Hand-over after the visit to the regional water-rescue service.

They want a small tethered underwater vehicle with a tilting camera and an electric claw. Volunteers fly it from the shore to search the bottom and fetch finds, so that fewer divers go down. They will take 40 a year.

What they need:
- Work at 150 m in lakes and rivers: fresh, silty water, 0 to 30 °C, IP68 at that depth.
- 0.8 m/s ahead in still water. It must also turn, climb and sidestep.
- A camera that tilts at least 75° up and down.
- A claw that holds a 1 kg find, takes things 70 mm thick, grips with 25 N at its tips and does not let go if the power fails. Crews are used to hauling finds up on the line.
- With the power lost and the claw empty, it comes up by itself.
- Under 14 kg. Without its line it fits a case 900 x 350 x 300 mm inside.
- It survives a 300 N haul on the line, and a 100 N knock on the claw where its jaws begin, on a thruster or on the camera housing.
- Volunteers change a failed thruster at the station with hand tools.

What is given: their surface unit supplies 300 V DC and 600 W. The line is 10 mm thick, with two power cores, an earth core and two data pairs. It arrives from above and astern, and its centre line may not bend tighter than 30 mm radius.

Cost: 7,000 euros to build, and no more than 5,000 euros of tooling for the whole product.

We have the usual machine shop, printers and an assembly bench. Regular suppliers do moulding, castings, sheet metal, profiles, plastics, surface treatment, electronics and rubber.

---

**1. What 150 m and a rescue crew ask**

At 150 m the water presses with 1.5 MPa, so every dry litre costs wall thickness and ballast. The other cases are 300 N on the line and 100 N where the claw's jaws begin, on a thruster or on the camera housing. I add one of my own: a wedged find that pulls each jaw open with 200 N.

**2. Keep the dry volume small**

One closed hull that fills the vehicle's outline, 250 mm across and 450 long, displaces 22 litres. It needs 22 kg to sink, and the limit is 14. So the frame is open and flooded, and only the electronics, camera, motors, lamps and claw drive are dry.

Two 12 mm polypropylene side plates, 450 x 250, stand 276 mm apart. HDPE bulkheads join them. Both plastics are slightly lighter than water, so they need no float. Cross members stand in 2 mm pockets, which take shear off the screws.

The electronics tube is aluminium, 90 mm across with a 4 mm wall, 3.5 at the seals: 1.5 x 45 / 3.5 = 19 MPa. The front cap's 8 mm floor spans 62 mm and sees 1.24 x 1.5 x (31/8)² = 28 MPa, before its port is counted.

**3. Float high, weight low**

PVC foam of 200 kg/m³ fills the top of the frame. Its 5.07 litres lift about 4.1 kg. The drive thrusters stand on 12 mm stainless shelves, which are also the ballast. I estimate a righting moment of 5.4 N m at most.

The vehicle should float 0.09 kg light. Foam density scatters, so four trim weights of 33 g in water are fitted, with room for four more.

**4. Four motions, four equal thrusters**

Ahead, turn, climb and sidestep need four fixed thrusters at least. More would spend the 600 W and the budget on motions nobody asked for. All four are alike, except that the starboard one has a left-hand propeller, so that the drive pair's torques cancel.

At 0.8 m/s a blunt front of 0.305 x 0.25 m drags ½ x 1000 x 0.64 x 0.076 = 24 N. Each motor gives 0.16 N m at 3600 rpm, or 60 W. With a 73 mm ducted propeller I expect 24 N from each, so two have a reserve for the line's drag while the vehicle lies level.

The shelves put the drive thrusters about 60 mm below the middle of the front. At 24 N the nose therefore rises about 16°, and at full thrust about 32°. The front then stands 0.25 x cos 32° + 0.45 x sin 32° = 0.45 m high and drags 44 N at 0.8 m/s, but the pair pushes only 48 x cos 32° = 41 N ahead. Camera tilt corrects the view, not the speed. So the drive thrusters must rise by 30 mm, on blocks under their feet, which leave all four nozzles alike: at full thrust the nose is then only about 16° up, and the pair pushes 46 N ahead against 36 N of drag. The 10 N left must tow the line, which takes about 4 N for each metre across the flow; that is about 2.5 m, and more than that slows the vehicle below 0.8 m/s. Trim and the leads' room under the floats have to be worked out again.

**5. No turning shaft through the wall**

A lip seal at 3600 rpm in silt wears, and then the motor floods. Instead, a magnet ring on the dry shaft turns a second ring in the propeller hub, through a closed acetal thimble with a 2 mm wall. The wall carries 1.5 x 11.5 / 2 = 8.6 MPa, and being plastic it has no eddy losses. I estimate that the coupling holds 0.75 N m, against 0.3 N m of motor peak.

The stator is bonded into an aluminium can, which the water cools. A 685 and a 6900 bearing carry the shaft.

**6. A camera window from plain tube**

A dome gives a better picture, but it is a special optical part. A clear acrylic tube across the bow is stock, and the camera tilts dry inside it with no moving seal. The tube is 70 mm across. At its 4.5 mm seal seats the stress is 1.5 x 35 / 4.5 = 12 MPa.

The price is some blur, because the wall acts as a cylinder lens. A small-aperture 2.8 mm lens keeps it down.

Camera and cradle, about 30 g and less than 20 mm off the axis, need at most 6 mN m; the servo is rated 60. The lens stands 28 mm to starboard, 8 mm outside the claw tube's edge, so it can look down past it.

**7. A claw that stays shut**

A solenoid claw drops its find when the power fails, and a spring-closed one opens when a wedged find pulls harder than its spring. A screw locks itself if its slope is well below its friction, which is about 0.1 when greased. A 9 x 2 thread slopes 2 / (π x 8) = 0.08. That is too near: with fresh grease a find could drop on the crew that hauls it up. So rod and nut have a 9 x 1.5 thread, with a slope of 1.5 / (π x 8.25) = 0.058. The price is a claw that moves a quarter slower.

- Force: 0.6 N m / (4.125 mm x 0.162) = about 900 N on the rod, where 0.162 is the slope plus friction on the thread's slanting flanks. I rate it at 600 N for worn grease.
- Grip: 600 / 2 x 15 / 152 = 30 N at each tip, before pin friction.
- Opening: the rod's 6.5 mm stroke swings each jaw 24°, which leaves about 80 mm between the tips.
- Wedged find: 2 x 200 x 124 / 15 = 3.3 kN on the rod. A 51102 thrust bearing, rated several times higher, takes it, so the gearbox gives torque only. The drive pin is stressed most, to about 350 MPa in bar of 500.

The rod does have a moving seal, but it slides at 1.5 mm/s. The drive lies in a 40 mm aluminium tube.

A 100 N knock at the head's far end, 289 mm ahead of the front bulkhead, makes 29 N m. The claw's upper and lower screws are 67.5 mm apart, so the two in tension carry about 215 N each. A sideways knock is worse: it tips the root clamp about its edge, 26 mm off the middle, and without the rail's help the farther of its two screws carries 29,000 x 37 / (37² + 15²) = 670 N.

**8. The line pulls on the frame, not on its plug**

The line makes an eye round a drum on the stern bar, and a sleeve binds its two legs. A plate presses the line into the groove by 1 mm, which brings the centre line in by half of that; a groove made for 30 mm radius would leave only 29.5 mm there. So the groove keeps the centre line at 31 mm, and the flared flanks do the same for a sideways pull; the bend at the plate is still to be measured.

If the whole 300 N pulls upward, the 30 x 10 mm aluminium bar, with its rounded edges, sees 150 x 138 / 470 = 44 MPa. Its pockets are open astern, so that it slides in with the drum; a pull astern therefore falls on its four M5 screws, 75 N each. A slack loop then runs to the plug.

**9. Power, heat and leads**

An isolated converter makes 24 V for four motor drivers and a control board. Converter and drivers lose about 44 W into a milled tray on the rear cap; at an estimated 0.55 K/W that is 24 K.

Seven leads leave the rear cap by right-angle plugs that end 9 mm inside the stern edge. A tie holds the leads to the hull, and clips carry them on. The line's drum clears the top of the hull by about 14 mm, so the electronics draw out astern beneath it.

**10. Making 40 a year without moulds**

A mould for the nozzle alone would cost more than the 5,000 euros allowed for all tooling. Hence:
- Frame plates, bulkheads and flat floats: routed. M5 threads in HDPE and polypropylene are brass inserts.
- Caps, cans, cones, gland and round floats: turned. The seals of tubes, cones and lamps share one 2 mm O-ring cord.
- Keel, shelves, cranks, cheeks and pod bracket: laser-cut, the bracket then bent.
- Nozzles (ASA), propellers (resin) and camera cradle (PETG): printed.
- Jaws and tray: milled.
- Bought: motors, magnets, bearings, seals, connectors, converter, camera, servo and screws.

**11. Assembly and service**

1. Build the thrusters, claw, camera pod and lamps as closed units.
2. Fit the boards to the rear cap, close the hull and test it under vacuum.
3. Build the bow on the front bulkhead, and each side plate with its shelf, thruster, lamp and nose float.
4. From the keel up, add mid bulkhead, hull, vertical thruster, floats and bow, then both sides.
5. Plug in and tie the leads, slide in the stern bar with the line's drum, and trim in a tank.

A thruster hangs on two M4 screws and one plug. Its lead also has to come out of the tie and, on three of the four, a clip.

**12. Check against the brief**

- 150 m, IP68: to be tested. The calculated wall stresses are low; the foam's 150 m rating sets the limit.
- 0 to 30 °C: to be tested; in 30 °C water the tray comes to about 54 °C.
- Silt: not shown. The hub's bushes and ring run in it at 3600 rpm, and their wear must be tested before release.
- 0.8 m/s: missed by the sum, at about 0.77 m/s with the nose 32° up, before the line's drag; to be tested with the thrusters raised.
- Turn, climb, sidestep: provided. The vertical thruster blows on the hull and loses lift there; what is left must be measured.
- Tilt: the cradle turns 90° each way, but the servo's travel isn't specified yet; its order must ask for at least 150°.
- 1 kg find: the lower jaw bears its 10 N with 30 N of grip; whether a smooth one slips when it hangs from the line is to be tested. It is not flown level. About 0.2 kg already tips the nose down 10°, and 1 kg about 40°. Such finds come up on the line.
- 70 mm objects: met, about 80 mm.
- 25 N grip: to be tested, 30 N before friction.
- Holds without power: to be tested with fresh grease; the thread's slope of 0.058 is little more than half the friction of about 0.1.
- Rises by itself: to be tested in the trim tank; the reserve is only 0.09 kg. Water at 30 °C takes 11.7 litres x 4.3 g = 0.05 kg of it, and a line heavier than water takes more, so the crews must tell us its weight.
- Under 14 kg: first estimated at 9.9 kg; with leads and trimmed to float, about 11.6 kg. To be weighed.
- Case: met, about 785 x 306 x 250 mm in 900 x 350 x 300.
- 300 N on the line: to be tested, for the sleeve's grip; the bar sees only 44 MPa.
- Line's bend: 31 mm round the drum, but not shown at the plate. Being flat, it straightens the line beneath it and bends it tighter where the contact ends; to be measured, and the plate hollowed if that is under 30 mm.
- 100 N knocks: to be tested. The claw's M5 screws yield only at about 6 kN. A knock down on one end of the pod twists its bracket's back to 100 x 49 / (0.3 x 20 x 3²) = 91 MPa, about where the weakest 5052-H32 yields in shear; the bulkhead's support has to be worked in, or the bracket made 4 mm thick. The front bulkhead's bending and the printed nozzle struts, at an estimated 9 MPa across the layers, need proof.
- 600 W: to be tested. The rated loads take 18 A x 24 V = 432 W. With every load at its limit it would be 576 W before converter loss, so the control caps the four motors at 18 A together. With 2 A for the rest that is 480 W, or about 530 W with the losses.
- Thruster change: hand tools suffice; the time is to be tried.
- Cost: not costed. Priced lists of parts and tooling must show the 7,000 and 5,000 euros before release. Stock tubes, four equal thrusters and no moulds serve it.

The model that follows still lacks the higher thrusters, and they hold up its release.

design.py (build123d, millimetres) builds the pieces and their assembly, and ends with product, the parts list, where each made piece names the folder of its shop programs. Its other words: bodies: what moves as one, the first standing still; joins: how the copies of a body hold; joints: a tree, each at 0 in the pose drawn; stops: copies that meet at the end of a range; loops: pins that close a linkage; couples: gears, screws, belts and cables; cables: drawn only; order: each copy with the way it comes from, and how far; show: about six seconds of the product at work; along: threaded on before the wire is fixed; yearly: how many are made in a year; spec: the ratings, loads, sizes and flows of such a product; drives: what moves each axis; tools: tool points with their payload; balances: it walks, flies, swims or balances. Part 1 of 4:

FILE: design.py
"""RB-150: a tethered inspection ROV with four magnet-coupled thrusters, a tilting camera and an electric claw.

x runs forward from the stern edge of the side plates, y to port, z up from their lower edge.
"""

import math
from typing import NamedTuple

from build123d import *


class Thread(NamedTuple):
    """A tapped hole, drilled three pitches deeper than its thread, or through that much metal."""

    d: float
    pitch: float
    depth: float
    through: float = 0

    @property
    def drilled(self):
        return self.through or self.depth + 3 * self.pitch


class Connector(NamedTuple):
    """A wet socket and its plug: the locking ring's thread, where that starts and ends over the cap, and the plug's diameter and end."""

    thread: float
    start: float
    end: float
    d: float
    length: float


def at(point, normal, across=None):
    """A place on a face, with its z along the face's normal."""
    return Plane(origin=point, x_dir=across, z_dir=normal).location


def polar(radius, angle, centre=(0, 0)):
    return centre[0] + radius * math.cos(math.radians(angle)), centre[1] + radius * math.sin(math.radians(angle))


def radial(radius, z, angles):
    """Places round a cylinder about z."""
    return [at((*polar(radius, a), z), (*polar(1, a), 0), (0, 0, 1)) for a in angles]


def pair(u, v):
    return [(-u, v), (u, v)]


FORE, AFT, PORT, STARBOARD, UP, DOWN = (1, 0, 0), (-1, 0, 0), (0, 1, 0), (0, -1, 0), (0, 0, 1), (0, 0, -1)
SIDES = (1, -1)  # port, starboard
STANDING = (Align.CENTER, Align.CENTER, Align.MIN)
HANGING = (Align.CENTER, Align.CENTER, Align.MAX)

# Screw holes
CLEAR_M3, CLEAR_M4, CLEAR_M5 = 3.4, 4.5, 5.5
SINK_M3, SINK_M5 = 6.72, 11.2  # heads of ISO 10642
SINK_BELOW = 0.3  # a countersunk head lies this far under a tube's skin
EDGE_THREAD = Thread(5, 0.8, 14.5)  # in steel, aluminium and acetal
FRAME_INSERT, INSERT_SEAT = (5, 6, 10), 12  # every M5 thread in HDPE and PP is a flush brass insert: thread, outside, length
PLUG_THREAD, MOUNT_THREAD = Thread(3, 0.5, 7.3), Thread(3, 0.5, 6.8, 8)
BLIND_M4 = Thread(4, 0.7, 9.5)
PORT_THREAD = Thread(10, 1, 8.5)  # M10 x 1 port for a penetrator

# Static seals: greased O-rings of 2 mm cord, squeezed by a quarter
CORD, GLAND, GROOVE_W = 2, 1.5, 2.65
SPIGOT_L, SPIGOT_PLAY = 18, 0.1
SPIGOT_GROOVES, SPIGOT_SCREWS = (9.2, 13.5), 4.5  # from the flange
RELIEF, RELIEF_L, RAMP_L = 0.6, 6.8, 1.6  # the O-rings pass the screw holes unsqueezed in a wider mouth, and then go up a ramp of 20 degrees
PRY_W, PRY_LAND = 2.5, 0.5  # two notches in each flange take a lever; they end this far from the spigot

# Side plates
LENGTH, HEIGHT, SHEET = 450, 250, 12
INSIDE = 138  # centre plane to the inner face of a side plate
POCKET, POCKET_PLAY, POCKET_R, POCKET_PAST = 2, 0.3, 3, 2.4  # each cross member stands in a pocket, which takes its shear off the screws
MEMBER_END = INSIDE + POCKET
NOSE_R = HEIGHT / 2
NOSE = (LENGTH - NOSE_R, NOSE_R)
CORNER_R, EDGE_R, WINDOW_R = 8, 3, 7
REAR_WINDOW = [(36, 221), (125, 221), (127, 151), (73, 151), (76, 98), (131, 95), (132, 50), (43, 28)]
MIDDLE_WINDOW = [(186, 221), (312, 221), (308, 36), (198, 49)]
NOSE_WINDOW_R, NOSE_WINDOW_X, NOSE_BAR = 89, 342, 42
ROW_PITCH, ROW_EDGE, ROW_HOLE = 21, 12, 4
HOLDER_X, MID_X, FRONT_X = 15, 150, 327  # middles of the cross members
ROW_X = [FRONT_X - k * ROW_PITCH for k in range(16)]
TOP_ROW = HEIGHT - ROW_EDGE
SPARE_HOLES = [*((x, TOP_ROW) for x in ROW_X[1:]), *((x, ROW_EDGE) for x in ROW_X[2:11]), (181, 26)]

# Floats, of cross-linked PVC buoyancy foam: 200 kg/m3, rated for 150 m or more
FORE_FLOAT_D, AFT_FLOAT_D, FLOAT_Y, FLOAT_Z, FLOAT_EDGE = 82, 68, 95, 202, 6
FLOAT_PEG, FLOAT_PEG_L, FLOAT_HOLE = 40.1, 5.5, 40  # a push fit
AFT_FLOAT_L, FORE_FLOAT_L = MID_X - HOLDER_X - SHEET, FRONT_X - MID_X - SHEET
NOSE_FLOAT_R, NOSE_FLOAT_Z, NOSE_FLOAT_W = 123, 142, 56
FLOAT_PIN_D, FLOAT_PIN_HOLE, FLOAT_PIN_HEAD, FLOAT_PIN_HEAD_T, FLOAT_PIN_FLATS = 10, 10.4, 18, 4, 14
FLOAT_PINS = [polar(113, 19 + 24 * k, NOSE) for k in range(3)]
FLOAT_PIN_L = NOSE_FLOAT_W + POCKET

# Cross members
HOLDER_R, HOLDER_Z, HOLDER_WEB = 29, (FLOAT_Z - 22.5, FLOAT_Z + 22.5), 17
MID_Z, FRONT_Z = (148, TOP_ROW), (122, 173, TOP_ROW)
BULKHEAD_TOP, BULKHEAD_R, MID_WING, FRONT_WING = 244, 7, 138, 114
STERN_FLOAT_Z, INNER_FLOAT_W, INNER_FLOAT_ARCH, INNER_FLOAT_PLAY = 188, 140, (80, 10), 0.2
STERN_FLOAT_L = (AFT_FLOAT_L - INNER_FLOAT_PLAY) / 2
MID_FLOAT_Z, MID_FLOAT_PINS = 148, pair(60, 158)  # its lower edge, and its two pins on the front bulkhead
FLOOR_Z = ROW_EDGE - SHEET / 2  # underside of bow bar and shelves
BOW_X, BOW_ENDS = ROW_X[:2], (296, 338)
BOW_LEG_SCREWS = [(FRONT_X, s * 25) for s in SIDES]
SHELF_X, SHELF_ENDS, SHELF_W = ROW_X[11:15], (8, 104), 58
SHELF_CORNER, SHELF_SLOT_AT, SHELF_SLOT = 44, (74, -26), (36, 14)
STERN_X, STERN_Z, STERN_W, STERN_T, STERN_R = (9, 26), 158, 30, 10, 3
STERN_MID = sum(STERN_X) / 2
BIGHT_R, ANCHOR_GROOVE, ANCHOR_FLARE = 31, 5.5, 50  # the tether's bight, its groove's radius, and the angle at which that runs into the flanks
ANCHOR_L = 50
ANCHOR_PLAY, ANCHOR_SCREWS = 0.2, pair(19, 0)
ANCHOR_FLAT, TETHER_CLAMP = 35, (ANCHOR_L, 24, 4)  # the clamp seats on this flat, and then squeezes the tether by a tenth, to a bend of 30.5
CLIP_AT, LAMP_AT = (182, 62), (392, 54)
LAMP_DOWEL, LAMP_DOWEL_DROP, LAMP_DOWEL_SEAT = (3, 12), 9, 6.5  # under the lamp's screw, it keeps the lamp on aim
LAMP_DOWEL_AT = (LAMP_AT[0], LAMP_AT[1] - LAMP_DOWEL_DROP)
FRAME_SCREWS = [*((HOLDER_X, z) for z in HOLDER_Z), *((MID_X, z) for z in MID_Z), *((FRONT_X, z) for z in FRONT_Z), *((x, ROW_EDGE) for x in BOW_X),
                *((x, STERN_Z) for x in STERN_X), *FLOAT_PINS, *((x, ROW_EDGE) for x in SHELF_X)]
POCKETS = [  # middle, length and height of each
    *(((x, (low + high) / 2), SHEET + POCKET_PLAY, high - low + 2 * POCKET_PAST)
      for x, low, high in ((HOLDER_X, FLOAT_Z - HOLDER_R, FLOAT_Z + HOLDER_R), (MID_X, MID_WING, BULKHEAD_TOP), (FRONT_X, FRONT_WING, BULKHEAD_TOP))),
    *((((aft + fore) / 2, z), fore - aft + 2 * POCKET_PAST, thickness + POCKET_PLAY)
      for (aft, fore), z, thickness in ((BOW_ENDS, ROW_EDGE, SHEET), (SHELF_ENDS, ROW_EDGE, SHEET), ((-STERN_T, STERN_MID + STERN_W / 2), STERN_Z, STERN_T))),  # the stern bar slides in from astern
]

# Electronics hull
HULL_D, HULL_WALL, HULL_BORE, HULL_L, HULL_X, HULL_Z = 90, 4, 83, 200, 38, 62
CAP_FLANGE = 6
CAP_L = CAP_FLANGE + SPIGOT_L
HULL_TUBE_L = HULL_L - 2 * CAP_FLANGE
HULL_SCREW_ANGLES, HULL_NOTCH_ANGLE = (0, 90, 180, 270), 45
SADDLE_BORE, SADDLE_R = 90.3, 56
LEAD_PORTS = [polar(31, 22.5 + 45 * k) for k in range(8)]
PORT_USES = ("port thruster", "pod", "lamp", "starboard thruster", "vertical thruster", "claw", "vent", "lateral thruster")
REAR_PORT, TETHER_PORT = PORT_THREAD._replace(through=CAP_L), Thread(16, 1.5, 12.5, CAP_L)
FRONT_HOLLOW, FRONT_WALL = 62, 8
FRONT_PORT, DEPTH_AT = Thread(10, 1, FRONT_WALL, FRONT_WALL), (-12, 12)
FOOT_SCREWS, ANODE_SCREWS, ANODE_SIZE = pair(12, -33), pair(34, -8), (80, 16, 12)
FOOT_X, FOOT_W, FOOT_H = HULL_X + HULL_L + SHEET / 2, 40, 32

# Keel and trim weights
KEEL_ENDS, KEEL_W, KEEL_T = (MID_X - 8, 314), 90, 4
KEEL_MID, KEEL_FOOT, KEEL_BOW, KEEL_CLIPS = ([(x, s * y) for s in SIDES] for x, y in ((MID_X, 36), (FOOT_X, 12), (304, 35), (230, 27)))
WEIGHT_L, WEIGHT_W, WEIGHT_T = 40, 20, 6  # 33 g in water; one at each corner sets buoyancy, pitch and roll
WEIGHT_X, WEIGHT_IN = [x + ROW_PITCH / 2 for x in SHELF_X[1::2]], 11  # on the shelves; the forward place is spare, for more weight
BOW_WEIGHTS, BOW_SPARES = ([(sum(BOW_ENDS) / 2, s * y) for s in SIDES] for y in (100, 70))

# Tray and boards, from the rear cap's inner face
TRAY_T, TRAY_L, TRAY_W, TRAY_DROP = 3, 150, 70, 20
BED_L, BED_W, BED_T, WIRE_GROOVE = 134, 52, 11, (6, 4.5)  # under the deck
TRAY_FOOT_T, TRAY_FOOT_H, TRAY_SCREWS = 6, 13.5, pair(6.5, -12)
BOARD_T, BOARD_HOLE, BOARD_R, LOW_POST, HIGH_POST = 1.6, 3.2, 2, 8, 25
POWER_SIZE, POWER_X, POWER_HOLES = (46, 68), 39, [(x, y) for x in (-18.5, 18.5) for y in (-29.5, 29.5)]
DRIVER_SIZE, DRIVER_HOLES = (43, 33), pair(17.5, 0)
CONTROL_SIZE, CONTROL_X = (87, 60), 106.5
DRIVER_PLACES = [(CONTROL_X + x, y) for x in (-22, 22) for y in (17.5, -17.5)]
DRIVER_POSTS = [(x + u, y) for x, y in DRIVER_PLACES for u, _ in DRIVER_HOLES]
CONTROL_POSTS = [p for p in DRIVER_POSTS if abs(p[0] - CONTROL_X) > DRIVER_SIZE[0] / 2]
CONTROL_HOLES = [(x - CONTROL_X, y) for x, y in CONTROL_POSTS]
TRAY_POSTS = [*((POWER_X + x, y) for x, y in POWER_HOLES), *DRIVER_POSTS]
CONVERTER_SIZE, GAP_PAD_T, GAP_PAD_SQUEEZED = (23, 48, 7.2), 1, 0.8
CHIP_AT, PEDESTAL = (-5, -1), 14  # the driver's chip on its board, and the square that cools it
PEDESTALS = [(x + CHIP_AT[0], y) for x, y in DRIVER_PLACES]
EARTH_AT, EARTH_SPOT = (-17.5, 17.5), (10, 0.3)  # a spot face inside the rear cap, masked in anodising like all threads
POWER_SOCKETS = {"tether": (17, -15), "port thruster": (17, 21), "vertical thruster": (17, 11), "starboard thruster": (17, 1), "lateral thruster": (-17, 21), "control": (-17, 11)}
DRIVER_SOCKETS = {"supply": (8, 11.5), "motor": (-5, 11.5), "signal": (-10, -12.5)}
CONTROL_SOCKETS = {"supply": (-39, 7), "tether": (-39, -6), "pod": (-28.5, -1), "lamp": (-32, -15), "claw": (32, -7), "depth": (32, 7), "leak": (39.5, 0),
                   "port thruster": (-21, 20), "starboard thruster": (-21, -20), "lateral thruster": (23, 20), "vertical thruster": (23, -20)}

# Thruster, along its own z from the mouth of the can toward the propeller
CAN_D, CAN_L, CAN_BORE, CAN_FLOOR = 48, 55, 42, -35
STATOR_D, STATOR_BORE, STACK, STACK_Z, WINDING = 40, 25.5, 12, -30.5, 3.5
ROTOR_D, ROTOR_BORE = 24.7, 17
CAN_FLAT, CAN_PORT_Z, CAN_WIRE_R, CAN_WIRE_D = 22, -47, 15.8, 6  # the wires come up under the winding, outside the rotor
SPLICE_ROOM, SPLICE, CORE_D = 40, (2, 2.6, 12), 1.8  # the port is drilled on across the can's tail, and there the splices lie
TAIL_BEARING, CONE_BEARING, CONE_BEARING_Z = (5, 11, 5), (10, 22, 6), 4  # 685 and 6900
JOURNAL_OVER = 0.008  # m5
SEAT_RING, SEAT_GROOVE, SEAT_GROOVE_Z = (21.5, 1.5), (24.4, 2), 6  # an O-ring keeps the 6900 from creeping in its plastic seat
CONE_SPIGOT, CONE_GROOVE, CONE_NECK_Z, COLLAR_SCREW_Z = 14, 9.35, 25.5, -4.5
COLLAR_SCREW_ANGLES, STRUT_ANGLES = (0, 90, 180, 270), (45, 135, 225, 315)
THIMBLE_D, THIMBLE_BORE, THIMBLE_FLOOR, THIMBLE_TIP = 23, 19, 51, 66
WEAR_SLEEVE, WEAR_SLEEVE_TIGHT = (23.2, 24.6, 4), 0.1  # the hub ring runs on this, so nothing rubs the thimble
MAGNET_Z, MAGNET_L, INNER_MAGNET, OUTER_MAGNET = 30, 20, (9, 18), (26, 33)
AXLE_D, AXLE_PLAY, AXLE_RIM, AXLE_RIM_T, AXLE_THREAD = 8, 0.08, 14, 1, Thread(4, 0.7, 8.2)
AXLE_SHANK, AXLE_TIGHT, AXLE_PIN, AXLE_WASHER = 11, 0.06, (3, 20), (4.3, 12, 1)
HUB_BUSH, HUB_BOSS_L, HUB_FLOAT = (AXLE_D, 10, 5.5, 15, 1), 10, 0.3  # two bushes: bore, outside, length, rim and its thickness
AXLE_L = AXLE_RIM_T + HUB_BOSS_L + 2 * HUB_BUSH[4] + HUB_FLOAT
HUB_BOSS_Z = THIMBLE_TIP + AXLE_RIM_T + HUB_BUSH[4] + HUB_FLOAT / 2
HUB_D, HUB_Z, HUB_END, HUB_TAIL_D, HUB_RING_T = 36, 26, 82, 20, 4
PROP_D, PROP_PITCH, BLADES, BLADE_Z, THROAT_L = 73, 62, 3, 58, 24
BLADE_SECTIONS = [(13, 20, 3.2), (25, 31, 2.2), (37, 38, 1.4)]  # radius, chord, thickness
NOZZLE_D, NOZZLE_THROAT, NOZZLE_EXIT_D, NOZZLE_Z, NOZZLE_END = 86, 75, 80, 31, 85
COLLAR_D, COLLAR_BORE, COLLAR_L = 54, 48.3, 10
STRUT = [(24.5, -9), (28, -9), (32.5, -2), (41.5, 27), (41.5, 45), (38, 45), (32.5, 30), (24.5, 2)]  # outward and along z
STRUT_T, STRUT_L, STRUT_FLARE, STRUT_ROOT = 8, 33, 5, 19  # each flares into collar and duct
MOUNT, MOUNT_W, MOUNT_Z = 50, 24, (44, 72)  # axis to the foot, its width, its two M4 inserts
NOZZLE_INSERT, NOZZLE_SEAT = (4, 5, 8), 9
DRIVE_AT = (134, 94, FLOOR_Z + SHEET + MOUNT)
LIFT_AT = (MID_X + SHEET / 2 + MOUNT, 0, 164)
SWAY_AT = (FRONT_X - SHEET / 2 - MOUNT, -24, 100)

# Camera pod
POD_AT, POD_D, POD_WALL, POD_BORE, POD_TUBE_L = (382, 0, 141), 70, 5, 61, 128
POD_FLANGE, POD_SPIGOT, POD_GROOVES = 12, 12, (2, 6.5)
POD_CAP_L, POD_HALF = POD_FLANGE + POD_SPIGOT, POD_TUBE_L / 2 + POD_FLANGE
POD_PORT, POD_PORT_AT, POD_THREAD = Thread(10, 1, 21.5, POD_CAP_L), (0, -20), Thread(4, 0.7, 10.5)
POD_SCREWS = pair(12, -4)  # a key reaches them under the nose floats, and the pod then draws out forward
PIVOT_D, PIVOT_L, PIVOT_DEPTH = 4, 12, 8
SERVO_EARS, SERVO_POST, SERVO_THREAD = (-19.2, 8.6), 18, Thread(2, 0.4, 5)
SERVO_Y = POD_HALF - POD_CAP_L - SERVO_POST
BRACKET_T, BRACKET_R, BRACKET_W, BRACKET_L = 3, 4, 20, 69
BRACKET_SCREWS = pair(55, POD_AT[2])
CRADLE_ENDS, CRADLE_CHEEK, CRADLE_BACK, CRADLE_T, CRADLE_H = (-22.7, 51), 4.2, -14, 3, 34
CAMERA_X, CAMERA_SIZE, CAMERA_HOLES = -8, 32, 28
CAMERA_SIDE = 28  # to starboard, so that it looks down past the claw

# Lamps
LAMP_D, LAMP_SHOULDER, LAMP_FLOOR, LAMP_FACE, LAMP_CAVITY, LAMP_WIRE = 34, 22, 27, 32, 19, 4
LAMP_SCREW_Z, LAMP_THREAD = 16, Thread(5, 0.8, 8.2)
SPACER_T, SPACER_L, SPACER_ENDS = 6, 12, (-8, 13)  # under the lamp's middle, along the lamp, and from the screw downward
LAMP_RING, LAMP_GROOVE_W = 21, 2.5
BEZEL_D, BEZEL_THREAD, BEZEL_Z, BEZEL_LIP, BEZEL_APERTURE = 36, 32, 25, 2, 22
PANE_D, PANE_T = 30, 5
LAMP_Y = INSIDE - SPACER_T - LAMP_D / 2

# Claw
CLAW_Z, CLAW_D, CLAW_WALL, CLAW_BORE = 62, 40, 3, 34.5
CLAW_TAIL, CLAW_MOUTH, TAIL_FLANGE, CLAW_SCREW_ANGLES = 320, 564, 5, (90, 270)
CLAW_TUBE_L = CLAW_MOUTH - CLAW_TAIL
TAIL_PORT = PORT_THREAD._replace(through=TAIL_FLANGE + SPIGOT_L)
CLAMP_X, CLAMP_TOPS, CLAMP_T, CLAMP_R, CLAMP_BORE = (FRONT_X + SHEET / 2, 444), (43, 36), 20, 26, 40.1
CLAMP_BOLT, CLAMP_LOCK = 26.5, 205  # height of the cross screw over the axis, angle of the lock screw
CLAMP_SLIT, LOCK_BOSS, LOCK_BOSS_R = 26, 30, 11
SCREW_PAD = (3, 2)  # keeps a steel screw off the tube's anodising
ROOT_FOOT, ROOT_SCREWS = (18, -38), pair(11, -30)
BRACE_L, BRACE_LEG, BRACE_T, BRACE_Z = 208, 25, 2, CLAW_Z + CLAMP_TOPS[0] + 0.5
BRACE_SCREWS = [*pair(15, 120), *pair(96, 120)]
RAIL_W, RAIL_END, RAIL_STUD_X, RAIL_SCREWS = 24, 466, 461, pair(6, CLAW_Z + 37.5)
RAIL_L, RAIL_H = RAIL_END - CLAMP_X[0], [top - CLAW_D / 2 for top in CLAMP_TOPS]
INLINE_X, INLINE_POLE = 365, 1.25  # the motor's plug, which is reached with the tail plug out
GEAR_X, GEAR_D, GEAR_L, GEAR_BOSS, GEAR_SHAFT, GEAR_HOLES = 491, 28, 33, 16, 6, [polar(11, 45 + 90 * k) for k in range(4)]
NUT_BEARING, NUT_BEARING_X = (15, 28, 7), 509  # a 6902 is pressed on the nut and centres it; its outer ring takes the push of opening into a circlip
THRUST_BEARING, THRUST_X, THRUST_BALL, THRUST_ROOM = (15, 28, 9), 520, 4.76, 29  # a 51102 of 18 kN takes the grip, and 3.3 kN when a hooked find is hauled up
MOUNT_D, MOUNT_FLOOR, MOUNT_L, MOUNT_SCREW_X = 33.6, 4, CLAW_MOUTH - SPIGOT_L - GEAR_X, 541
CIRCLIP_GROOVE, CIRCLIP_SLOT, CIRCLIP_T, CIRCLIP_BACK, CIRCLIP_LUG, CIRCLIP_GAP, CIRCLIP_EYE = 29.4, 1.3, 1.2, 2.9, 4.8, 5.4, 2  # DIN 472, 28 x 1.2
NUT_X, NUT_L, NUT_SHOULDER, NUT_COLLAR = 498, 35, 17.6, 21.5
GEAR_FLAT, NUT_PLAY, NUT_MOUTH = 2.5, 0.05, 7  # the greased nut slides on the gear motor's 6 mm D-shaft, which gives it torque and takes no thrust
LEAD_THREAD = Thread(9, 1.5, 20)  # packed with moly grease, it gives 900 N at 0.6 N m, 600 N as the grease wears, and locks itself
GLAND_X, GLAND_CAVITY, GLAND_CAVITY_L, GLAND_RELIEF_L, ROD_RING_X = THRUST_X + THRUST_BEARING[2], 17, 5, 22, 572
ROD_X, ROD_D, ROD_BORE, ROD_THREAD_L, ROD_SEAL = 516, 11.95, 12, 20, (20, 6)
HEAD_X, HEAD_COLLAR, HEAD_COLLAR_L, HEAD_SOCKET, HEAD_SOCKET_L = 570, 46, 24, 34, 22
HEAD_RELIEF = 0.3  # the head seats on the gland's shoulder alone; its socket's floor stands this clear of the gland's nose, and keeps the U-cup in
HEAD_SOCKET_DEPTH = HEAD_SOCKET_L + HEAD_RELIEF
HEAD_SCREW_X, HEAD_SCREW_ANGLES, HEAD_THREAD = 582, (120, 300), Thread(4, 0.7, 7.1)
TONGUE_X, TONGUE_END, TONGUE_W, LOBE_R = 597, 618.5, 21.6, 14
PIVOT_X, PIVOT_H, DRIVE_PIN_X, STROKE = 608, 15, 605, 6.5
ROD_L = DRIVE_PIN_X + 9 - ROD_X
PIN_HOLE, PIN_PLAY, PIN_RIM, PIN_HEAD_T, PIN_GROOVE_W, PIN_END = 8, 0.04, 1.5, 1.5, 0.8, 1.5
E_CLIP = (6, 12, 0.7, 5.3)  # DIN 6799: groove, outside, thickness, gap
JAW_W, CRANK_T, CRANK_R, CHEEK_R, CRANK_TIP_R, CRANK_EYE_R, CRANK_SLOT = 22, 4, 8.5, 7, 5, 7.2, 8.25
PIN_GRIP = JAW_W + 2 * CRANK_T + 0.6  # takes a faced jaw and two sheets at their thickest
JAW_PIVOT, DRIVE_PIN = (0, -PIVOT_H), (DRIVE_PIN_X - PIVOT_X, 0)  # the lower jaw, from the claw's axis at the pivots
JAW_SCREWS = [(20, -14), (37.5, -13), (53, -12)]
JAW_BACK = [(7, -27), (14, -28), (59, -21), (105, -15.5), (127, -9), (142, 0), (158, 21)]
JAW_EDGE = [(152, 26), (130, 8), (121, 3), (64, 3), (58, -0.5), (13, -0.5), (11.4, -6)]
JAW_TEETH, JAW_TOOTH_R = [(70 + 11 * k, 4.2) for k in range(5)], 4
JAW_SLOT, JAW_STEP, JAW_SAW, JAW_SAW_AT = (-6, 0.5), 5, 80, (94, 14)  # each jaw's two blades pass between the other's

# Tether and leads
TETHER_D, LEAD_D = 10, 6
LEAD_CONNECTOR, TETHER_CONNECTOR = Connector(10, 8, 15, 13, 29), Connector(18, 10, 20, 22, 46)
ELBOW_Z, ELBOW_D, ELBOW_L, ELBOW_TURN = 23.5, 9, 12, 31.5  # a lead plug's boot: over the cap, across, long; and how far out its lead turns forward
ELBOWS = {"port thruster": 60, "pod": 60, "lamp": 68, "starboard thruster": 120, "vertical thruster": 123, "claw": 168, "lateral thruster": 295}  # where each boot points
LANES = {name: polar((HULL_D + LEAD_D) / 2, angle, (0, HULL_Z)) for name, angle in (  # where each lead lies on the hull
    ("port thruster", 41), ("pod", 64), ("starboard thruster", 139), ("vertical thruster", 162.5), ("claw", 207.5), ("lateral thruster", 316))}
LANE_X, TIE_X, TIE_W, TIE_T, TIE_HEAD = 62, 76, 4.8, 1.3, (8, 5.6, 7.9)  # a cable tie binds them to it
FORK_D, FORK_STEM, FORK_ARM, FORK_CORE = 12, 22, 14, 4  # the lamps' lead divides in a T on top of the hull, under the same tie
FORK_AT = (90, 0, HULL_Z + (HULL_D + FORK_D) / 2)
CLIP_ARM, CLIP_R, CLIP_T = 11, 4.2, 2.4
WING_CLIPS, NOTCH_CLIP_Z = (DRIVE_AT[1] + CLIP_ARM, -DRIVE_AT[1] - CLIP_ARM, 79), 100  # for the drive thrusters' leads and the pod's, on the two bulkheads
SLEEVE_FROM, SLEEVE_TO, SLEEVE_WALL = (-122, 0, 207), (-71, 0, 187), 4.5


# Features that many pieces share
def half_section(*points):
    """A turned outline, as (radius, z)."""
    return Face(Wire.make_polygon([(r, 0, z) for r, z in points]))


def drill(d, depth):
    """A blind hole with its drill point, down from each current location."""
    add(Solid.revolve(half_section((0, 1), (d / 2, 1), (d / 2, -depth), (0, -depth - 0.3 * d)), 360, Axis.Z), mode=Mode.SUBTRACT)


def tap(thread):
    drill(thread.d - thread.pitch, thread.drilled)
    Hole(thread.d / 2, thread.depth)


def spigot(bore, z, length, grooves, screwed=True):
    """The outline of a sealing spigot from its flange at z, with O-ring grooves and a lead-in; one that takes screws fills the relief of its tube."""
    r, root = (bore - SPIGOT_PLAY) / 2, bore / 2 - GLAND
    start = [(r + RELIEF, z), (r + RELIEF, z + RELIEF_L - 0.1), (r, z + RELIEF_L + RAMP_L - 0.1)] if screwed else [(r, z)]
    seats = [p for g in grooves for p in ((r, z + g), (root, z + g), (root, z + g + GROOVE_W), (r, z + g + GROOVE_W))]
    return [*start, *seats, (r, z + length - 0.8), (r - 0.5, z + length)]


def spigot_root(bore):
    """The diameter in which a spigot's screws sit."""
    return bore - SPIGOT_PLAY + 2 * RELIEF


def mouth(bore, screwed=True):
    """The outline of a seal bore's lead-in, from inside out to the face at z = 0."""
    r = bore / 2
    return [(r, RELIEF_L + RAMP_L), (r + RELIEF, RELIEF_L), (r + RELIEF, 0.6), (r + RELIEF + 0.3, 0)] if screwed else [(r, RAMP_L), (r + RELIEF, 0)]


def pry_notches(root, z, angle=0):
    """In the inner edge of a flange, on both sides of a spigot of that diameter."""
    with Locations((0, 0, z)):
        with PolarLocations(root / 2 + PRY_LAND, 2, angle):
            Box(root, root, PRY_W, align=(Align.MIN, Align.CENTER, Align.MAX), mode=Mode.SUBTRACT)


def insert_seat():
    drill(FRAME_INSERT[1], INSERT_SEAT)


def flange(d, t):
    return [(0, 0), (d / 2 - 0.8, 0), (d / 2, 0.8), (d / 2, t)]


def tube_section(d, wall, bore, seat, length, screwed=True):
    """A pressure tube with a seal bore and a lead-in at each end."""
    end = [(d / 2 - wall, seat + 1), (bore / 2, seat + 0.5), *mouth(bore, screwed), (d / 2, 0)]
    return half_section(*end, *((r, length - z) for r, z in reversed(end)))


def sink_m3(wall):
    CounterSinkHole(CLEAR_M3 / 2, SINK_M3 / 2 + SINK_BELOW, wall + 1, 90)


def mirrored(half):
    return [*half, *((-u, v) for u, v in reversed(half))]


def outer_face(*points):
    return [at((*p, 0), DOWN, (1, 0, 0)) for p in points]


def edge_holes(heights):
    """In both side edges of a bulkhead."""
    return [at((s * MEMBER_END, z, SHEET / 2), (s, 0, 0)) for s in SIDES for z in heights]


def end_holes(stations, thickness):
    """In both ends of a bar that lies across the frame."""
    return [at((x, s * MEMBER_END, thickness / 2), (0, s, 0)) for s in SIDES for x in stations]


HOLDER_EDGE, MID_EDGE, FRONT_EDGE = edge_holes(HOLDER_Z), edge_holes(MID_Z), edge_holes(FRONT_Z)
MID_FOOT = [at((y, FLOOR_Z, SHEET / 2), (0, -1, 0)) for _, y in KEEL_MID]
FRONT_FOOT = [at((y, FLOOR_Z + SHEET, SHEET / 2), (0, -1, 0)) for _, y in BOW_LEG_SCREWS]
SHELF_EDGE = [at((x, POCKET, SHEET / 2), (0, 1, 0)) for x in SHELF_X]
BOW_EDGE, STERN_EDGE = end_holes(BOW_X, SHEET), end_holes(STERN_X, STERN_T)
STERN_HOLES = [at((STERN_MID + STERN_W / 2, y, STERN_T / 2), FORE) for y, _ in ANCHOR_SCREWS]
FOOT_EDGE = [at((y, 0, SHEET / 2), (0, -1, 0)) for _, y in KEEL_FOOT]
FOOT_HOLES = [(u, v + HULL_Z - FLOOR_Z) for u, v in FOOT_SCREWS]
FLOAT_SEATS = pair(FLOAT_Y, FLOAT_Z)
LIFT_HOLES = [(0, LIFT_AT[2] + z) for z in MOUNT_Z]
SWAY_HOLES = [(SWAY_AT[1] - z, SWAY_AT[2]) for z in MOUNT_Z]
SHELF_HOLES = [(DRIVE_AT[0] - z, DRIVE_AT[1] - INSIDE) for z in MOUNT_Z]
WEIGHT_HOLES = [(x, -WEIGHT_IN) for x in WEIGHT_X]
LEAD_NOTCH = (109, FRONT_WING)  # the pod's lead passes under this corner
MID_CLIPS = [at((y, MID_WING, SHEET / 2), (0, -1, 0), (math.copysign(1, y), 0, 0)) for y in WING_CLIPS]
FRONT_CLIP = at((LEAD_NOTCH[0], NOTCH_CLIP_Z, SHEET / 2), (1, 0, 0), (0, 1, 0))
THROUGH_M5 = Thread(5, 0.8, SHEET, SHEET)


# Frame
def make_side_plate():
    """The starboard one."""
    with BuildPart() as plate:
        with BuildSketch() as outline:
            Rectangle(NOSE[0], HEIGHT, align=Align.MIN)
            with Locations(NOSE):
                Circle(NOSE_R)
            fillet(outline.vertices().group_by(Axis.X)[0], CORNER_R)
        extrude(amount=SHEET)
        with BuildSketch() as windows:
            with Locations(NOSE):
                Circle(NOSE_WINDOW_R)
                Rectangle(HEIGHT, NOSE_BAR, mode=Mode.SUBTRACT)
            Rectangle(NOSE_WINDOW_X, HEIGHT, align=Align.MIN, mode=Mode.SUBTRACT)
            Polygon(*reversed(REAR_WINDOW), align=None)
            Polygon(*reversed(MIDDLE_WINDOW), align=None)
            fillet(windows.vertices(), WINDOW_R)
        extrude(amount=SHEET, mode=Mode.SUBTRACT)
        fillet(plate.faces().filter_by(Plane.XY).edges(), EDGE_R)
        with Locations(*FRAME_SCREWS, CLIP_AT, LAMP_AT):
            Hole(CLEAR_M5 / 2)
        with Locations(*SPARE_HOLES):  # for ballast and tools
            Hole(ROW_HOLE / 2)
        with Locations(*outer_face(LAMP_DOWEL_AT)):
            Hole(LAMP_DOWEL[0] / 2, LAMP_DOWEL_SEAT)
        with BuildSketch():
            for middle, length, height in POCKETS:
                with Locations(middle):
                    RectangleRounded(length, height, POCKET_R)
            with Locations(*FLOAT_PINS):
                Circle((FLOAT_PIN_D + POCKET_PLAY) / 2)
        extrude(amount=POCKET, mode=Mode.SUBTRACT)
    return plate.part


def make_port_side_plate():
    with BuildPart() as plate:
        add(mirror(make_side_plate(), Plane.XY.offset(SHEET / 2), mode=Mode.PRIVATE))
    return plate.part


def make_mid_bulkhead():
    """Carries the floats, the vertical thruster and the hull."""
    with BuildPart() as bulkhead:
        with BuildSketch() as outline:
            Polygon(*mirrored([(44, FLOOR_Z), (44, HULL_Z), (SADDLE_R, HULL_Z), (SADDLE_R, MID_WING), (MEMBER_END, MID_WING), (MEMBER_END, BULKHEAD_TOP)]), align=None)
            with Locations((0, HULL_Z)):
                Circle(SADDLE_R)
            fillet([v for v in outline.vertices() if abs(v.X) < INSIDE and v.Y not in (FLOOR_Z, HULL_Z)], BULKHEAD_R)
            with Locations((0, 151)):  # water and leads pass here
                RectangleRounded(88, 76, 10, mode=Mode.SUBTRACT)
            with Locations(*pair(89, 160)):
                RectangleRounded(64, 22, BULKHEAD_R, mode=Mode.SUBTRACT)
            with Locations(*pair(39, 216)):
                RectangleRounded(48, 32, BULKHEAD_R, mode=Mode.SUBTRACT)
        extrude(amount=SHEET)
        with Locations((0, HULL_Z)):
            Hole(SADDLE_BORE / 2)
        with Locations(*FLOAT_SEATS):
            Hole(FLOAT_HOLE / 2)
        with Locations(*LIFT_HOLES):
            Hole(CLEAR_M4 / 2)
        with Locations(*MID_EDGE, *MID_FOOT, *MID_CLIPS):
            insert_seat()
    return bulkhead.part


def make_front_bulkhead():
    """Carries the floats, the lateral thruster, the camera pod and the claw."""
    with BuildPart() as bulkhead:
        with BuildSketch() as outline:
            Polygon(*mirrored([(34, FLOOR_Z + SHEET), (34, 86), (LEAD_NOTCH[0], 86), LEAD_NOTCH, (MEMBER_END, FRONT_WING), (MEMBER_END, BULKHEAD_TOP),
                               (92, BULKHEAD_TOP), (65, 220), (65, 176), (45, 152), (45, 131)]), align=None)  # open between the floats
            fillet([v for v in outline.vertices() if abs(v.X) < INSIDE and v.Y > CLAW_Z], BULKHEAD_R)
            with Locations(*pair(99, 149)):
                RectangleRounded(48, 34, BULKHEAD_R, mode=Mode.SUBTRACT)
        extrude(amount=SHEET)
        with Locations((0, CLAW_Z)):
            Hole(CLAW_D / 2 + 0.15)
        with Locations(*FLOAT_SEATS):
            Hole(FLOAT_HOLE / 2)
        with Locations(*SWAY_HOLES):
            Hole(CLEAR_M4 / 2)
        with Locations(*RAIL_SCREWS, *MID_FLOAT_PINS, *((u, CLAW_Z + v) for u, v in ROOT_SCREWS)):
            Hole(CLEAR_M5 / 2)
        with Locations(*BRACKET_SCREWS, *BRACE_SCREWS):
            Hole(FRAME_INSERT[1] / 2)
        with Locations(*FRONT_EDGE, *FRONT_FOOT, FRONT_CLIP):
            insert_seat()
    return bulkhead.part


def make_float_holder():
    """Takes the ends of both aft floats, and its web shuts the stern floats in."""
    with BuildPart() as holder:
        with BuildSketch() as outline:
            with Locations(*FLOAT_SEATS):
                Circle(HOLDER_R)
            with Locations(*pair((FLOAT_Y + MEMBER_END) / 2, FLOAT_Z)):
                Rectangle(MEMBER_END - FLOAT_Y, 2 * HOLDER_R)
            with Locations((0, FLOAT_Z + HOLDER_R)):
                Rectangle(2 * FLOAT_Y, HOLDER_WEB, align=(Align.CENTER, Align.MAX))
            fillet([v for v in outline.vertices() if abs(v.X) < FLOAT_Y - 1 and v.Y > FLOAT_Z + 1], BULKHEAD_R)
        extrude(amount=SHEET)
        with Locations(*FLOAT_SEATS):
            Hole(FLOAT_HOLE / 2)
        with Locations(*HOLDER_EDGE):
            insert_seat()
    return holder.part


def make_thruster_shelf():
    """Of thick steel, it is also the ballast under the stern floats."""
    aft, fore = SHELF_ENDS
    with BuildPart() as shelf:
        with BuildSketch() as outline:
            Polygon((aft, POCKET), (aft, SHELF_CORNER - SHELF_W), (aft + SHELF_CORNER, -SHELF_W), (fore, -SHELF_W), (fore, POCKET), align=None)
            fillet(outline.vertices().filter_by(lambda corner: corner.Y < 0), CORNER_R)
            with Locations(SHELF_SLOT_AT):
                SlotOverall(*SHELF_SLOT, mode=Mode.SUBTRACT)
        extrude(amount=SHEET)
        with Locations(*SHELF_HOLES):
            Hole(CLEAR_M4 / 2)
        with Locations(*WEIGHT_HOLES):
            Hole(CLEAR_M5 / 2)
        with Locations(*SHELF_EDGE):
            tap(EDGE_THREAD)
    return shelf.part


def make_bow_bar():
    with BuildPart() as bar:
        with Locations((sum(BOW_ENDS) / 2, 0)):
            Box(BOW_ENDS[1] - BOW_ENDS[0], 2 * MEMBER_END, SHEET, align=STANDING)
        with Locations(*BOW_LEG_SCREWS, *BOW_WEIGHTS, *BOW_SPARES):
            Hole(CLEAR_M5 / 2)
        with Locations(*KEEL_BOW):
            Hole(FRAME_INSERT[1] / 2)
        with Locations(*BOW_EDGE):
            insert_seat()
    return bar.part


def make_stern_bar():
    """Takes the tether's pull into both side plates."""
    with BuildPart() as bar:
        with Locations((STERN_MID, 0)):
            Box(STERN_W, 2 * MEMBER_END, STERN_T, align=STANDING)
        fillet(bar.edges().filter_by(Axis.Y), STERN_R)
        with Locations(*STERN_EDGE, *STERN_HOLES):
            tap(EDGE_THREAD)
    return bar.part


def make_tether_anchor():
    """A drum on the stern bar for the tether's bight. Its root and flared flanks bend the tether no tighter than three diameters, whichever way it leads."""
    root, end = BIGHT_R - TETHER_D / 2, ANCHOR_L / 2
    with BuildPart() as anchor:
        with BuildSketch(Plane.XZ):
            with BuildLine():
                groove = CenterArc((root + ANCHOR_GROOVE, 0), ANCHOR_GROOVE, 180, -ANCHOR_FLARE)
                crest = JernArc(groove @ 1, groove % 1, root, ANCHOR_FLARE) @ 1
                Polyline(crest, (crest.X, end), (0, end), (0, 0))
                mirror(about=Plane.XZ)
            make_face()
        revolve(axis=Axis.Z)
        with BuildSketch():
            RectangleRounded(STERN_W + ANCHOR_PLAY, STERN_T + ANCHOR_PLAY, STERN_R)
            with Locations((ANCHOR_FLAT, 0)):
                Rectangle(BIGHT_R, 2 * BIGHT_R, align=(Align.MIN, Align.CENTER))
        extrude(amount=end, both=True, mode=Mode.SUBTRACT)
        with Locations(*(at((ANCHOR_FLAT, 0, z), FORE) for z, _ in ANCHOR_SCREWS)):
            Hole(CLEAR_M5 / 2, ANCHOR_FLAT)
    return anchor.part


def make_tether_clamp():
    """Presses the bight into the drum's groove; the tether curves away under its edges."""
    with BuildPart() as clamp:
        with BuildSketch():
            RectangleRounded(*TETHER_CLAMP[:2], 4)
        extrude(amount=TETHER_CLAMP[2])
        with Locations(*ANCHOR_SCREWS):
            Hole(CLEAR_M5 / 2)
    return clamp.part


def make_float_pin():
    """Three hold a nose float on its side plate, and two the mid float on the front bulkhead."""
    r, head, length = FLOAT_PIN_D / 2, FLOAT_PIN_HEAD / 2, FLOAT_PIN_L
    with BuildPart() as pin:
        revolve(half_section((0, -FLOAT_PIN_HEAD_T), (head, -FLOAT_PIN_HEAD_T), (head, 0), (r, 0), (r, length - 0.5), (r - 0.5, length), (0, length)), Axis.Z)
        with PolarLocations(FLOAT_PIN_FLATS / 2, 2):
            Box(head, 2 * head, FLOAT_PIN_HEAD_T, align=(Align.MIN, Align.CENTER, Align.MAX), mode=Mode.SUBTRACT)
        with Locations((0, 0, length)):
            tap(EDGE_THREAD)
    return pin.part


def make_ring(bore, outside, length):
    with BuildPart() as ring:
        Cylinder(outside / 2, length, align=STANDING)
        Hole(bore / 2)
    return ring.part


def make_float(d, length):
    with BuildPart() as body:
        Cylinder(d / 2, length, align=STANDING)
        fillet(body.edges().filter_by(GeomType.CIRCLE), FLOAT_EDGE)
        with Locations((0, 0, length / 2)):
            Cylinder(FLOAT_PEG / 2, length + 2 * FLOAT_PEG_L)
        chamfer(body.edges().group_by(Axis.Z)[0] + body.edges().group_by(Axis.Z)[-1], 1)
    return body.part


def make_aft_float():
    return make_float(AFT_FLOAT_D, AFT_FLOAT_L)


def make_fore_float():
    return make_float(FORE_FLOAT_D, FORE_FLOAT_L)


def make_nose_float():
    with BuildPart() as body:
        with BuildSketch() as outline:
            with Locations(NOSE):
                Circle(NOSE_FLOAT_R)
            with Locations((FRONT_X + SHEET / 2 + 0.5, NOSE_FLOAT_Z)):
                Rectangle(HEIGHT, HEIGHT, align=Align.MIN, mode=Mode.INTERSECT)
            fillet(outline.vertices(), FLOAT_EDGE)
        extrude(amount=NOSE_FLOAT_W)
        with Locations(*FLOAT_PINS):
            Hole(FLOAT_PIN_HOLE / 2)
    return body.part


def inner_float(low, beside):
    """The outline of a float between two round ones of that diameter, from that height up."""
    with BuildSketch() as outline:
        with Locations((0, low)):
            Rectangle(INNER_FLOAT_W, BULKHEAD_TOP - low, align=(Align.CENTER, Align.MIN))
            SlotOverall(INNER_FLOAT_ARCH[0], 2 * INNER_FLOAT_ARCH[1], mode=Mode.SUBTRACT)
        fillet(outline.vertices().group_by(Axis.Y)[-1], FLOAT_EDGE)
        with Locations(*FLOAT_SEATS):
            Circle((beside + INNER_FLOAT_PLAY) / 2, mode=Mode.SUBTRACT)
    return outline.sketch


def make_stern_float():
    """Two lie captive between the aft floats, high over the steel shelves, to hold the pitch under thrust."""
    with BuildPart() as body:
        extrude(inner_float(STERN_FLOAT_Z, AFT_FLOAT_D), amount=STERN_FLOAT_L, dir=UP)
        with Locations(*LIFT_HOLES):  # the key reaches the vertical thruster's screws through these
            Hole(FLOAT_PIN_D / 2)
    return body.part


def make_mid_float():
    """Between the fore floats, ahead of the vertical thruster: it gives the reserve that brings the vehicle up without power."""
    with BuildPart() as body:
        extrude(inner_float(MID_FLOAT_Z, FORE_FLOAT_D), amount=FLOAT_PIN_L, dir=UP)
        with Locations(*MID_FLOAT_PINS):
            Hole(FLOAT_PIN_HOLE / 2)
    return body.part


KEEL_HOLES = [*KEEL_MID, *KEEL_FOOT, *KEEL_BOW, *KEEL_CLIPS]


def make_keel():
    with BuildPart() as keel:
        with BuildSketch():
            with Locations((sum(KEEL_ENDS) / 2, 0)):
                RectangleRounded(KEEL_ENDS[1] - KEEL_ENDS[0], KEEL_W, 4)
        extrude(amount=KEEL_T)
        with Locations(*(at((*p, 0), DOWN) for p in KEEL_HOLES)):
            CounterSinkHole(CLEAR_M5 / 2, SINK_M5 / 2, counter_sink_angle=90)
    return keel.part


def make_trim_weight():
    with BuildPart() as weight:
        Box(WEIGHT_L, WEIGHT_W, WEIGHT_T, align=STANDING)
        Hole(THROUGH_M5.d / 2)
    return weight.part


# Electronics hull
HULL_TUBE_HOLES = [p for z in (SPIGOT_SCREWS, HULL_TUBE_L - SPIGOT_SCREWS) for p in radial(HULL_D / 2, z, HULL_SCREW_ANGLES)]
CAP_HOLES = radial(spigot_root(HULL_BORE) / 2, CAP_FLANGE + SPIGOT_SCREWS, HULL_SCREW_ANGLES)
CAP_OUTLINE = [*flange(HULL_D, CAP_FLANGE), *spigot(HULL_BORE, CAP_FLANGE, SPIGOT_L, SPIGOT_GROOVES)]
TRAY_HOLES = [at((0, y, TRAY_DROP + z), AFT) for y, z in TRAY_SCREWS]
BED_POSTS = [(x, y) for x, y in TRAY_POSTS if x < BED_L and abs(y) < BED_W / 2]
LOW_PORT_Y = LEAD_PORTS[6][0]  # the two lowest ports, for the claw's lead and the vent, open into grooves of the tray's bed
LOW_DECK, HIGH_DECK = TRAY_T + LOW_POST, TRAY_T + LOW_POST + BOARD_T + HIGH_POST


def make_hull_tube():
    with BuildPart() as tube:
        revolve(tube_section(HULL_D, HULL_WALL, HULL_BORE, SPIGOT_L, HULL_TUBE_L), Axis.Z)
        with Locations(*HULL_TUBE_HOLES):
            sink_m3(HULL_WALL)
    return tube.part


def make_rear_cap():
    with BuildPart() as cap:
        revolve(half_section(*CAP_OUTLINE, (0, CAP_L)), Axis.Z)
        with Locations(*outer_face(*LEAD_PORTS)):
            tap(REAR_PORT)
        with Locations(*outer_face((0, 0))):
            tap(TETHER_PORT)
        with Locations(*((*p, CAP_L) for p in (*TRAY_SCREWS, EARTH_AT))):
            tap(BLIND_M4)
        with Locations((*EARTH_AT, CAP_L)):
            Hole(EARTH_SPOT[0] / 2, EARTH_SPOT[1])
        with Locations(*CAP_HOLES):
            tap(PLUG_THREAD)
        pry_notches(spigot_root(HULL_BORE), CAP_FLANGE, HULL_NOTCH_ANGLE)
    return cap.part


def make_front_cap():
    with BuildPart() as cap:
        revolve(half_section(*CAP_OUTLINE, (FRONT_HOLLOW / 2, CAP_L), (FRONT_HOLLOW / 2, FRONT_WALL), (0, FRONT_WALL)), Axis.Z)
        with Locations(*outer_face(DEPTH_AT)):
            tap(FRONT_PORT)
        with Locations(*outer_face(*FOOT_SCREWS, *ANODE_SCREWS)):
            tap(BLIND_M4)
        with Locations(*CAP_HOLES):
            tap(PLUG_THREAD)
        pry_notches(spigot_root(HULL_BORE), CAP_FLANGE, HULL_NOTCH_ANGLE)
    return cap.part


def make_hull_foot():
    with BuildPart() as foot:
        with BuildSketch() as outline:
            Rectangle(FOOT_W, FOOT_H, align=(Align.CENTER, Align.MIN))
            fillet(outline.vertices().group_by(Axis.Y)[-1], BULKHEAD_R)
        extrude(amount=SHEET)
        with Locations(*FOOT_HOLES):
            Hole(CLEAR_M4 / 2)
        with Locations(*FOOT_EDGE):
            insert_seat()
    return foot.part

def make_tray():
    """Carries the boards. Its bed of 730 mm2, set on the rear cap with heat paste, leads 44 W of converter and drivers to the water at 0.55 K/W."""
    aft = (Align.MIN, Align.CENTER)
    with BuildPart() as tray:
        Box(TRAY_L, TRAY_W, TRAY_T, align=(*aft, Align.MIN))
        Box(BED_L, BED_W, BED_T, align=(*aft, Align.MAX))
        Box(TRAY_FOOT_T, 2 * PEDESTALS[0][1] + PEDESTAL, TRAY_FOOT_H, align=(*aft, Align.MIN))
        with Locations(*PEDESTALS):
            Box(PEDESTAL, PEDESTAL, LOW_DECK - GAP_PAD_SQUEEZED, align=STANDING)
        with Locations(*((0, s * LOW_PORT_Y, -BED_T) for s in SIDES)):
            Box(BED_L, *WIRE_GROOVE, align=(*aft, Align.MIN), mode=Mode.SUBTRACT)
        with Locations(*((*p, TRAY_T) for p in BED_POSTS)):
            tap(PLUG_THREAD)
        with Locations(*(p for p in TRAY_POSTS if p not in BED_POSTS)):
            Hole(PLUG_THREAD.d / 2)
        with Locations(*TRAY_HOLES):
            Hole(CLEAR_M4 / 2, TRAY_FOOT_T)
    return tray.part


def make_board(size, holes):
    with BuildPart() as board:
        with BuildSketch():
            RectangleRounded(*size, BOARD_R)
        extrude(amount=BOARD_T)
        with Locations(*holes):
            Hole(BOARD_HOLE / 2)
    return board.part


def make_power_board():
    return make_board(POWER_SIZE, POWER_HOLES)


def make_driver_board():
    return make_board(DRIVER_SIZE, DRIVER_HOLES)


def make_control_board():
    return make_board(CONTROL_SIZE, CONTROL_HOLES)


# Thruster
CAN_PORT = at((CAN_FLAT, 0, CAN_PORT_Z), (1, 0, 0), (0, 1, 0))
CAN_HOLES = radial(CAN_D / 2, COLLAR_SCREW_Z, COLLAR_SCREW_ANGLES)
CONE_HOLES = radial(spigot_root(CAN_BORE) / 2, COLLAR_SCREW_Z, COLLAR_SCREW_ANGLES)
COLLAR_HOLES = radial(COLLAR_D / 2, COLLAR_SCREW_Z, COLLAR_SCREW_ANGLES)
MOUNT_HOLES = [at((MOUNT, 0, z), (1, 0, 0)) for z in MOUNT_Z]
TAIL_BEARING_Z = CAN_FLOOR - TAIL_BEARING[2]
AXLE_PIN_Z = THIMBLE_TIP - AXLE_SHANK / 2


def make_motor_can():
    """The stator is bonded straight into it, so the water cools the motor."""
    seat, bearing = STATOR_D / 2 + 0.025, TAIL_BEARING[1] / 2
    with BuildPart() as can:
        revolve(half_section((0, -CAN_L), (CAN_D / 2 - 1, -CAN_L), (CAN_D / 2, 1 - CAN_L), (CAN_D / 2, 0), *((r, -z) for r, z in reversed(mouth(CAN_BORE))),
                             (CAN_BORE / 2, -CONE_SPIGOT - 0.5), (seat, -CONE_SPIGOT - 1.5), (seat, STACK_Z), (seat - 1, STACK_Z), (seat - 1, CAN_FLOOR),
                             (bearing + 0.3, CAN_FLOOR), (bearing, CAN_FLOOR - 0.3), (bearing, TAIL_BEARING_Z), (bearing - 1, TAIL_BEARING_Z),
                             (bearing - 1, TAIL_BEARING_Z - 1), (0, TAIL_BEARING_Z - 1)), Axis.Z)
        with Locations((CAN_FLAT, 0, CAN_FLOOR + 1)):  # seat of the penetrator
            Box(CAN_D, CAN_D, CAN_L, align=(Align.MIN, Align.CENTER, Align.MAX), mode=Mode.SUBTRACT)
        with Locations(CAN_PORT):
            tap(PORT_THREAD)
            drill(PORT_THREAD.d - PORT_THREAD.pitch, SPLICE_ROOM)
        with Locations((-CAN_WIRE_R, 0, CAN_FLOOR)):
            drill(CAN_WIRE_D, CAN_FLOOR - CAN_PORT_Z)
        with Locations(*CAN_HOLES):
            Hole(CLEAR_M3 / 2, 4)
    return can.part


def make_thruster_cone():
    """Shuts the can. The inner magnet turns dry in its thimble, the propeller wet outside it."""
    seat, shoulder = CONE_BEARING[1] / 2 + 0.015, CONE_BEARING_Z + CONE_BEARING[2] + 0.1
    seal = [(r, -z) for r, z in spigot(CAN_BORE, 0, CONE_SPIGOT, [CONE_GROOVE])]
    neck, sleeve, sleeve_end = (WEAR_SLEEVE[1] / 2, CONE_NECK_Z), (WEAR_SLEEVE[0] + WEAR_SLEEVE_TIGHT) / 2, CONE_NECK_Z + WEAR_SLEEVE[2]
    with BuildPart() as cone:
        with BuildSketch(Plane.XZ):
            with BuildLine():
                Polyline(neck, (sleeve, CONE_NECK_Z), (sleeve, sleeve_end), (THIMBLE_D / 2, sleeve_end + 0.5), (THIMBLE_D / 2, THIMBLE_TIP - 1), (THIMBLE_D / 2 - 1, THIMBLE_TIP),
                         (0, THIMBLE_TIP), (0, THIMBLE_FLOOR), (THIMBLE_BORE / 2, THIMBLE_FLOOR), (THIMBLE_BORE / 2, shoulder), (seat, shoulder), (seat, 1 - CONE_SPIGOT), (seat + 0.6, -CONE_SPIGOT),
                         *reversed(seal), (CAN_D / 2, 0), (CAN_D / 2, 3))
                RadiusArc((CAN_D / 2, 3), neck, 32)
            make_face()
        revolve(axis=Axis.Z)
        with Locations((0, 0, SEAT_GROOVE_Z)):
            Cylinder(SEAT_GROOVE[0] / 2, SEAT_GROOVE[1], align=STANDING, mode=Mode.SUBTRACT)
        with Locations((0, 0, THIMBLE_TIP)):
            Hole(AXLE_D / 2, AXLE_SHANK + 0.5)
        with Locations(at((0, 0, AXLE_PIN_Z), FORE)):
            Hole((AXLE_PIN[0] - 0.1) / 2)
        with Locations(*CONE_HOLES):
            tap(PLUG_THREAD)
    return cone.part


def make_rotor_shaft():
    """Its shoulders hold both bearings between the can's floor and the cone, where their outer rings slide in."""
    tail, front = ((bearing[0] + JOURNAL_OVER) / 2 for bearing in (TAIL_BEARING, CONE_BEARING))
    rotor, magnet = ROTOR_BORE / 2 - 0.015, INNER_MAGNET[0] / 2 - 0.015
    end, past = MAGNET_Z + MAGNET_L, CONE_BEARING_Z + CONE_BEARING[2]
    with BuildPart() as shaft:
        revolve(half_section((0, TAIL_BEARING_Z), (tail - 0.3, TAIL_BEARING_Z), (tail, TAIL_BEARING_Z + 0.3), (tail, CAN_FLOOR), (tail + 0.9, CAN_FLOOR), (tail + 0.9, STACK_Z - 2),
                             (rotor + 0.5, STACK_Z - 2), (rotor + 0.5, STACK_Z), (rotor, STACK_Z), (rotor, STACK_Z + STACK - 0.5), (rotor - 0.5, STACK_Z + STACK),
                             (front + 1.25, STACK_Z + STACK), (front + 1.25, CONE_BEARING_Z), (front, CONE_BEARING_Z), (front, past), (front - 0.1, past + 0.5),
                             (front - 0.1, MAGNET_Z), (magnet, MAGNET_Z), (magnet, end - 0.5), (magnet - 0.5, end), (0, end)), Axis.Z)
    return shaft.part


def make_propeller(hand):
    """Three square-tipped blades of constant pitch on a hub. The outer magnet is potted in a ring-shaped pocket, with a wall between it and the water."""
    boss, boss_end, seat, recess, bore = HUB_BOSS_Z, HUB_BOSS_Z + HUB_BOSS_L, HUB_BUSH[1] / 2 + 0.05, HUB_BUSH[3] / 2 + 0.3, THIMBLE_D / 2 + 0.6
    wall, pocket, floor, tail = OUTER_MAGNET[0] / 2 - 0.05, OUTER_MAGNET[1] / 2 + 0.05, MAGNET_Z + MAGNET_L, (HUB_TAIL_D / 2, HUB_END)
    with BuildPart() as blade:
        for radius, chord, thickness in BLADE_SECTIONS:
            with BuildSketch(Plane.YZ.offset(radius)):
                with Locations((0, BLADE_Z)):
                    SlotOverall(chord, thickness, rotation=hand * math.degrees(math.atan(PROP_PITCH / (2 * math.pi * radius))))
        loft()
    with BuildPart() as propeller:
        with PolarLocations(0, BLADES):
            add(blade.part)
        Cylinder(PROP_D / 2, HUB_END, align=STANDING, mode=Mode.INTERSECT)
        with BuildSketch(Plane.XZ):
            with BuildLine():
                Polyline(tail, (recess, HUB_END), (recess, boss_end), (seat, boss_end), (seat, boss), (bore, boss), (bore, MAGNET_Z), (wall, MAGNET_Z), (wall, floor),
                         (pocket, floor), (pocket, HUB_Z), (HUB_D / 2, HUB_Z), (HUB_D / 2, THIMBLE_TIP))
                TangentArc((HUB_D / 2, THIMBLE_TIP), tail, tangent=(0, 1))
            make_face()
        revolve(axis=Axis.Z)
    return propeller.part


def make_right_propeller():
    return make_propeller(1)


def make_left_propeller():
    return make_propeller(-1)


def make_propeller_axle():
    """Pressed and pinned into the thimble's tip. The hub's bushes turn on it with 0.12 of play, between its rim and a washer."""
    r, shank = (AXLE_D - AXLE_PLAY) / 2, (AXLE_D + AXLE_TIGHT) / 2
    with BuildPart() as axle:
        revolve(half_section((0, -AXLE_SHANK), (shank - 0.5, -AXLE_SHANK), (shank, 0.8 - AXLE_SHANK), (shank, 0), (AXLE_RIM / 2, 0), (AXLE_RIM / 2, AXLE_RIM_T), (r, AXLE_RIM_T),
                             (r, AXLE_L - 0.3), (r - 0.3, AXLE_L), (0, AXLE_L)), Axis.Z)
        with Locations((0, 0, AXLE_L)):
            tap(AXLE_THREAD)
        with Locations(at((0, 0, -AXLE_SHANK / 2), FORE)):
            Hole((AXLE_PIN[0] + 0.1) / 2)
    return axle.part


def make_wear_sleeve():
    return make_ring(*WEAR_SLEEVE)


def make_hub_ring():
    """A water-lubricated bearing: steadies the mouth of the hub on the wear sleeve, and shuts the magnet's pocket."""
    with BuildPart() as ring:
        add(make_ring(WEAR_SLEEVE[1] + 0.2, OUTER_MAGNET[1], HUB_RING_T))
        chamfer(ring.edges().filter_by(GeomType.CIRCLE).group_by(Axis.Z)[-1], 0.4)
    return ring.part
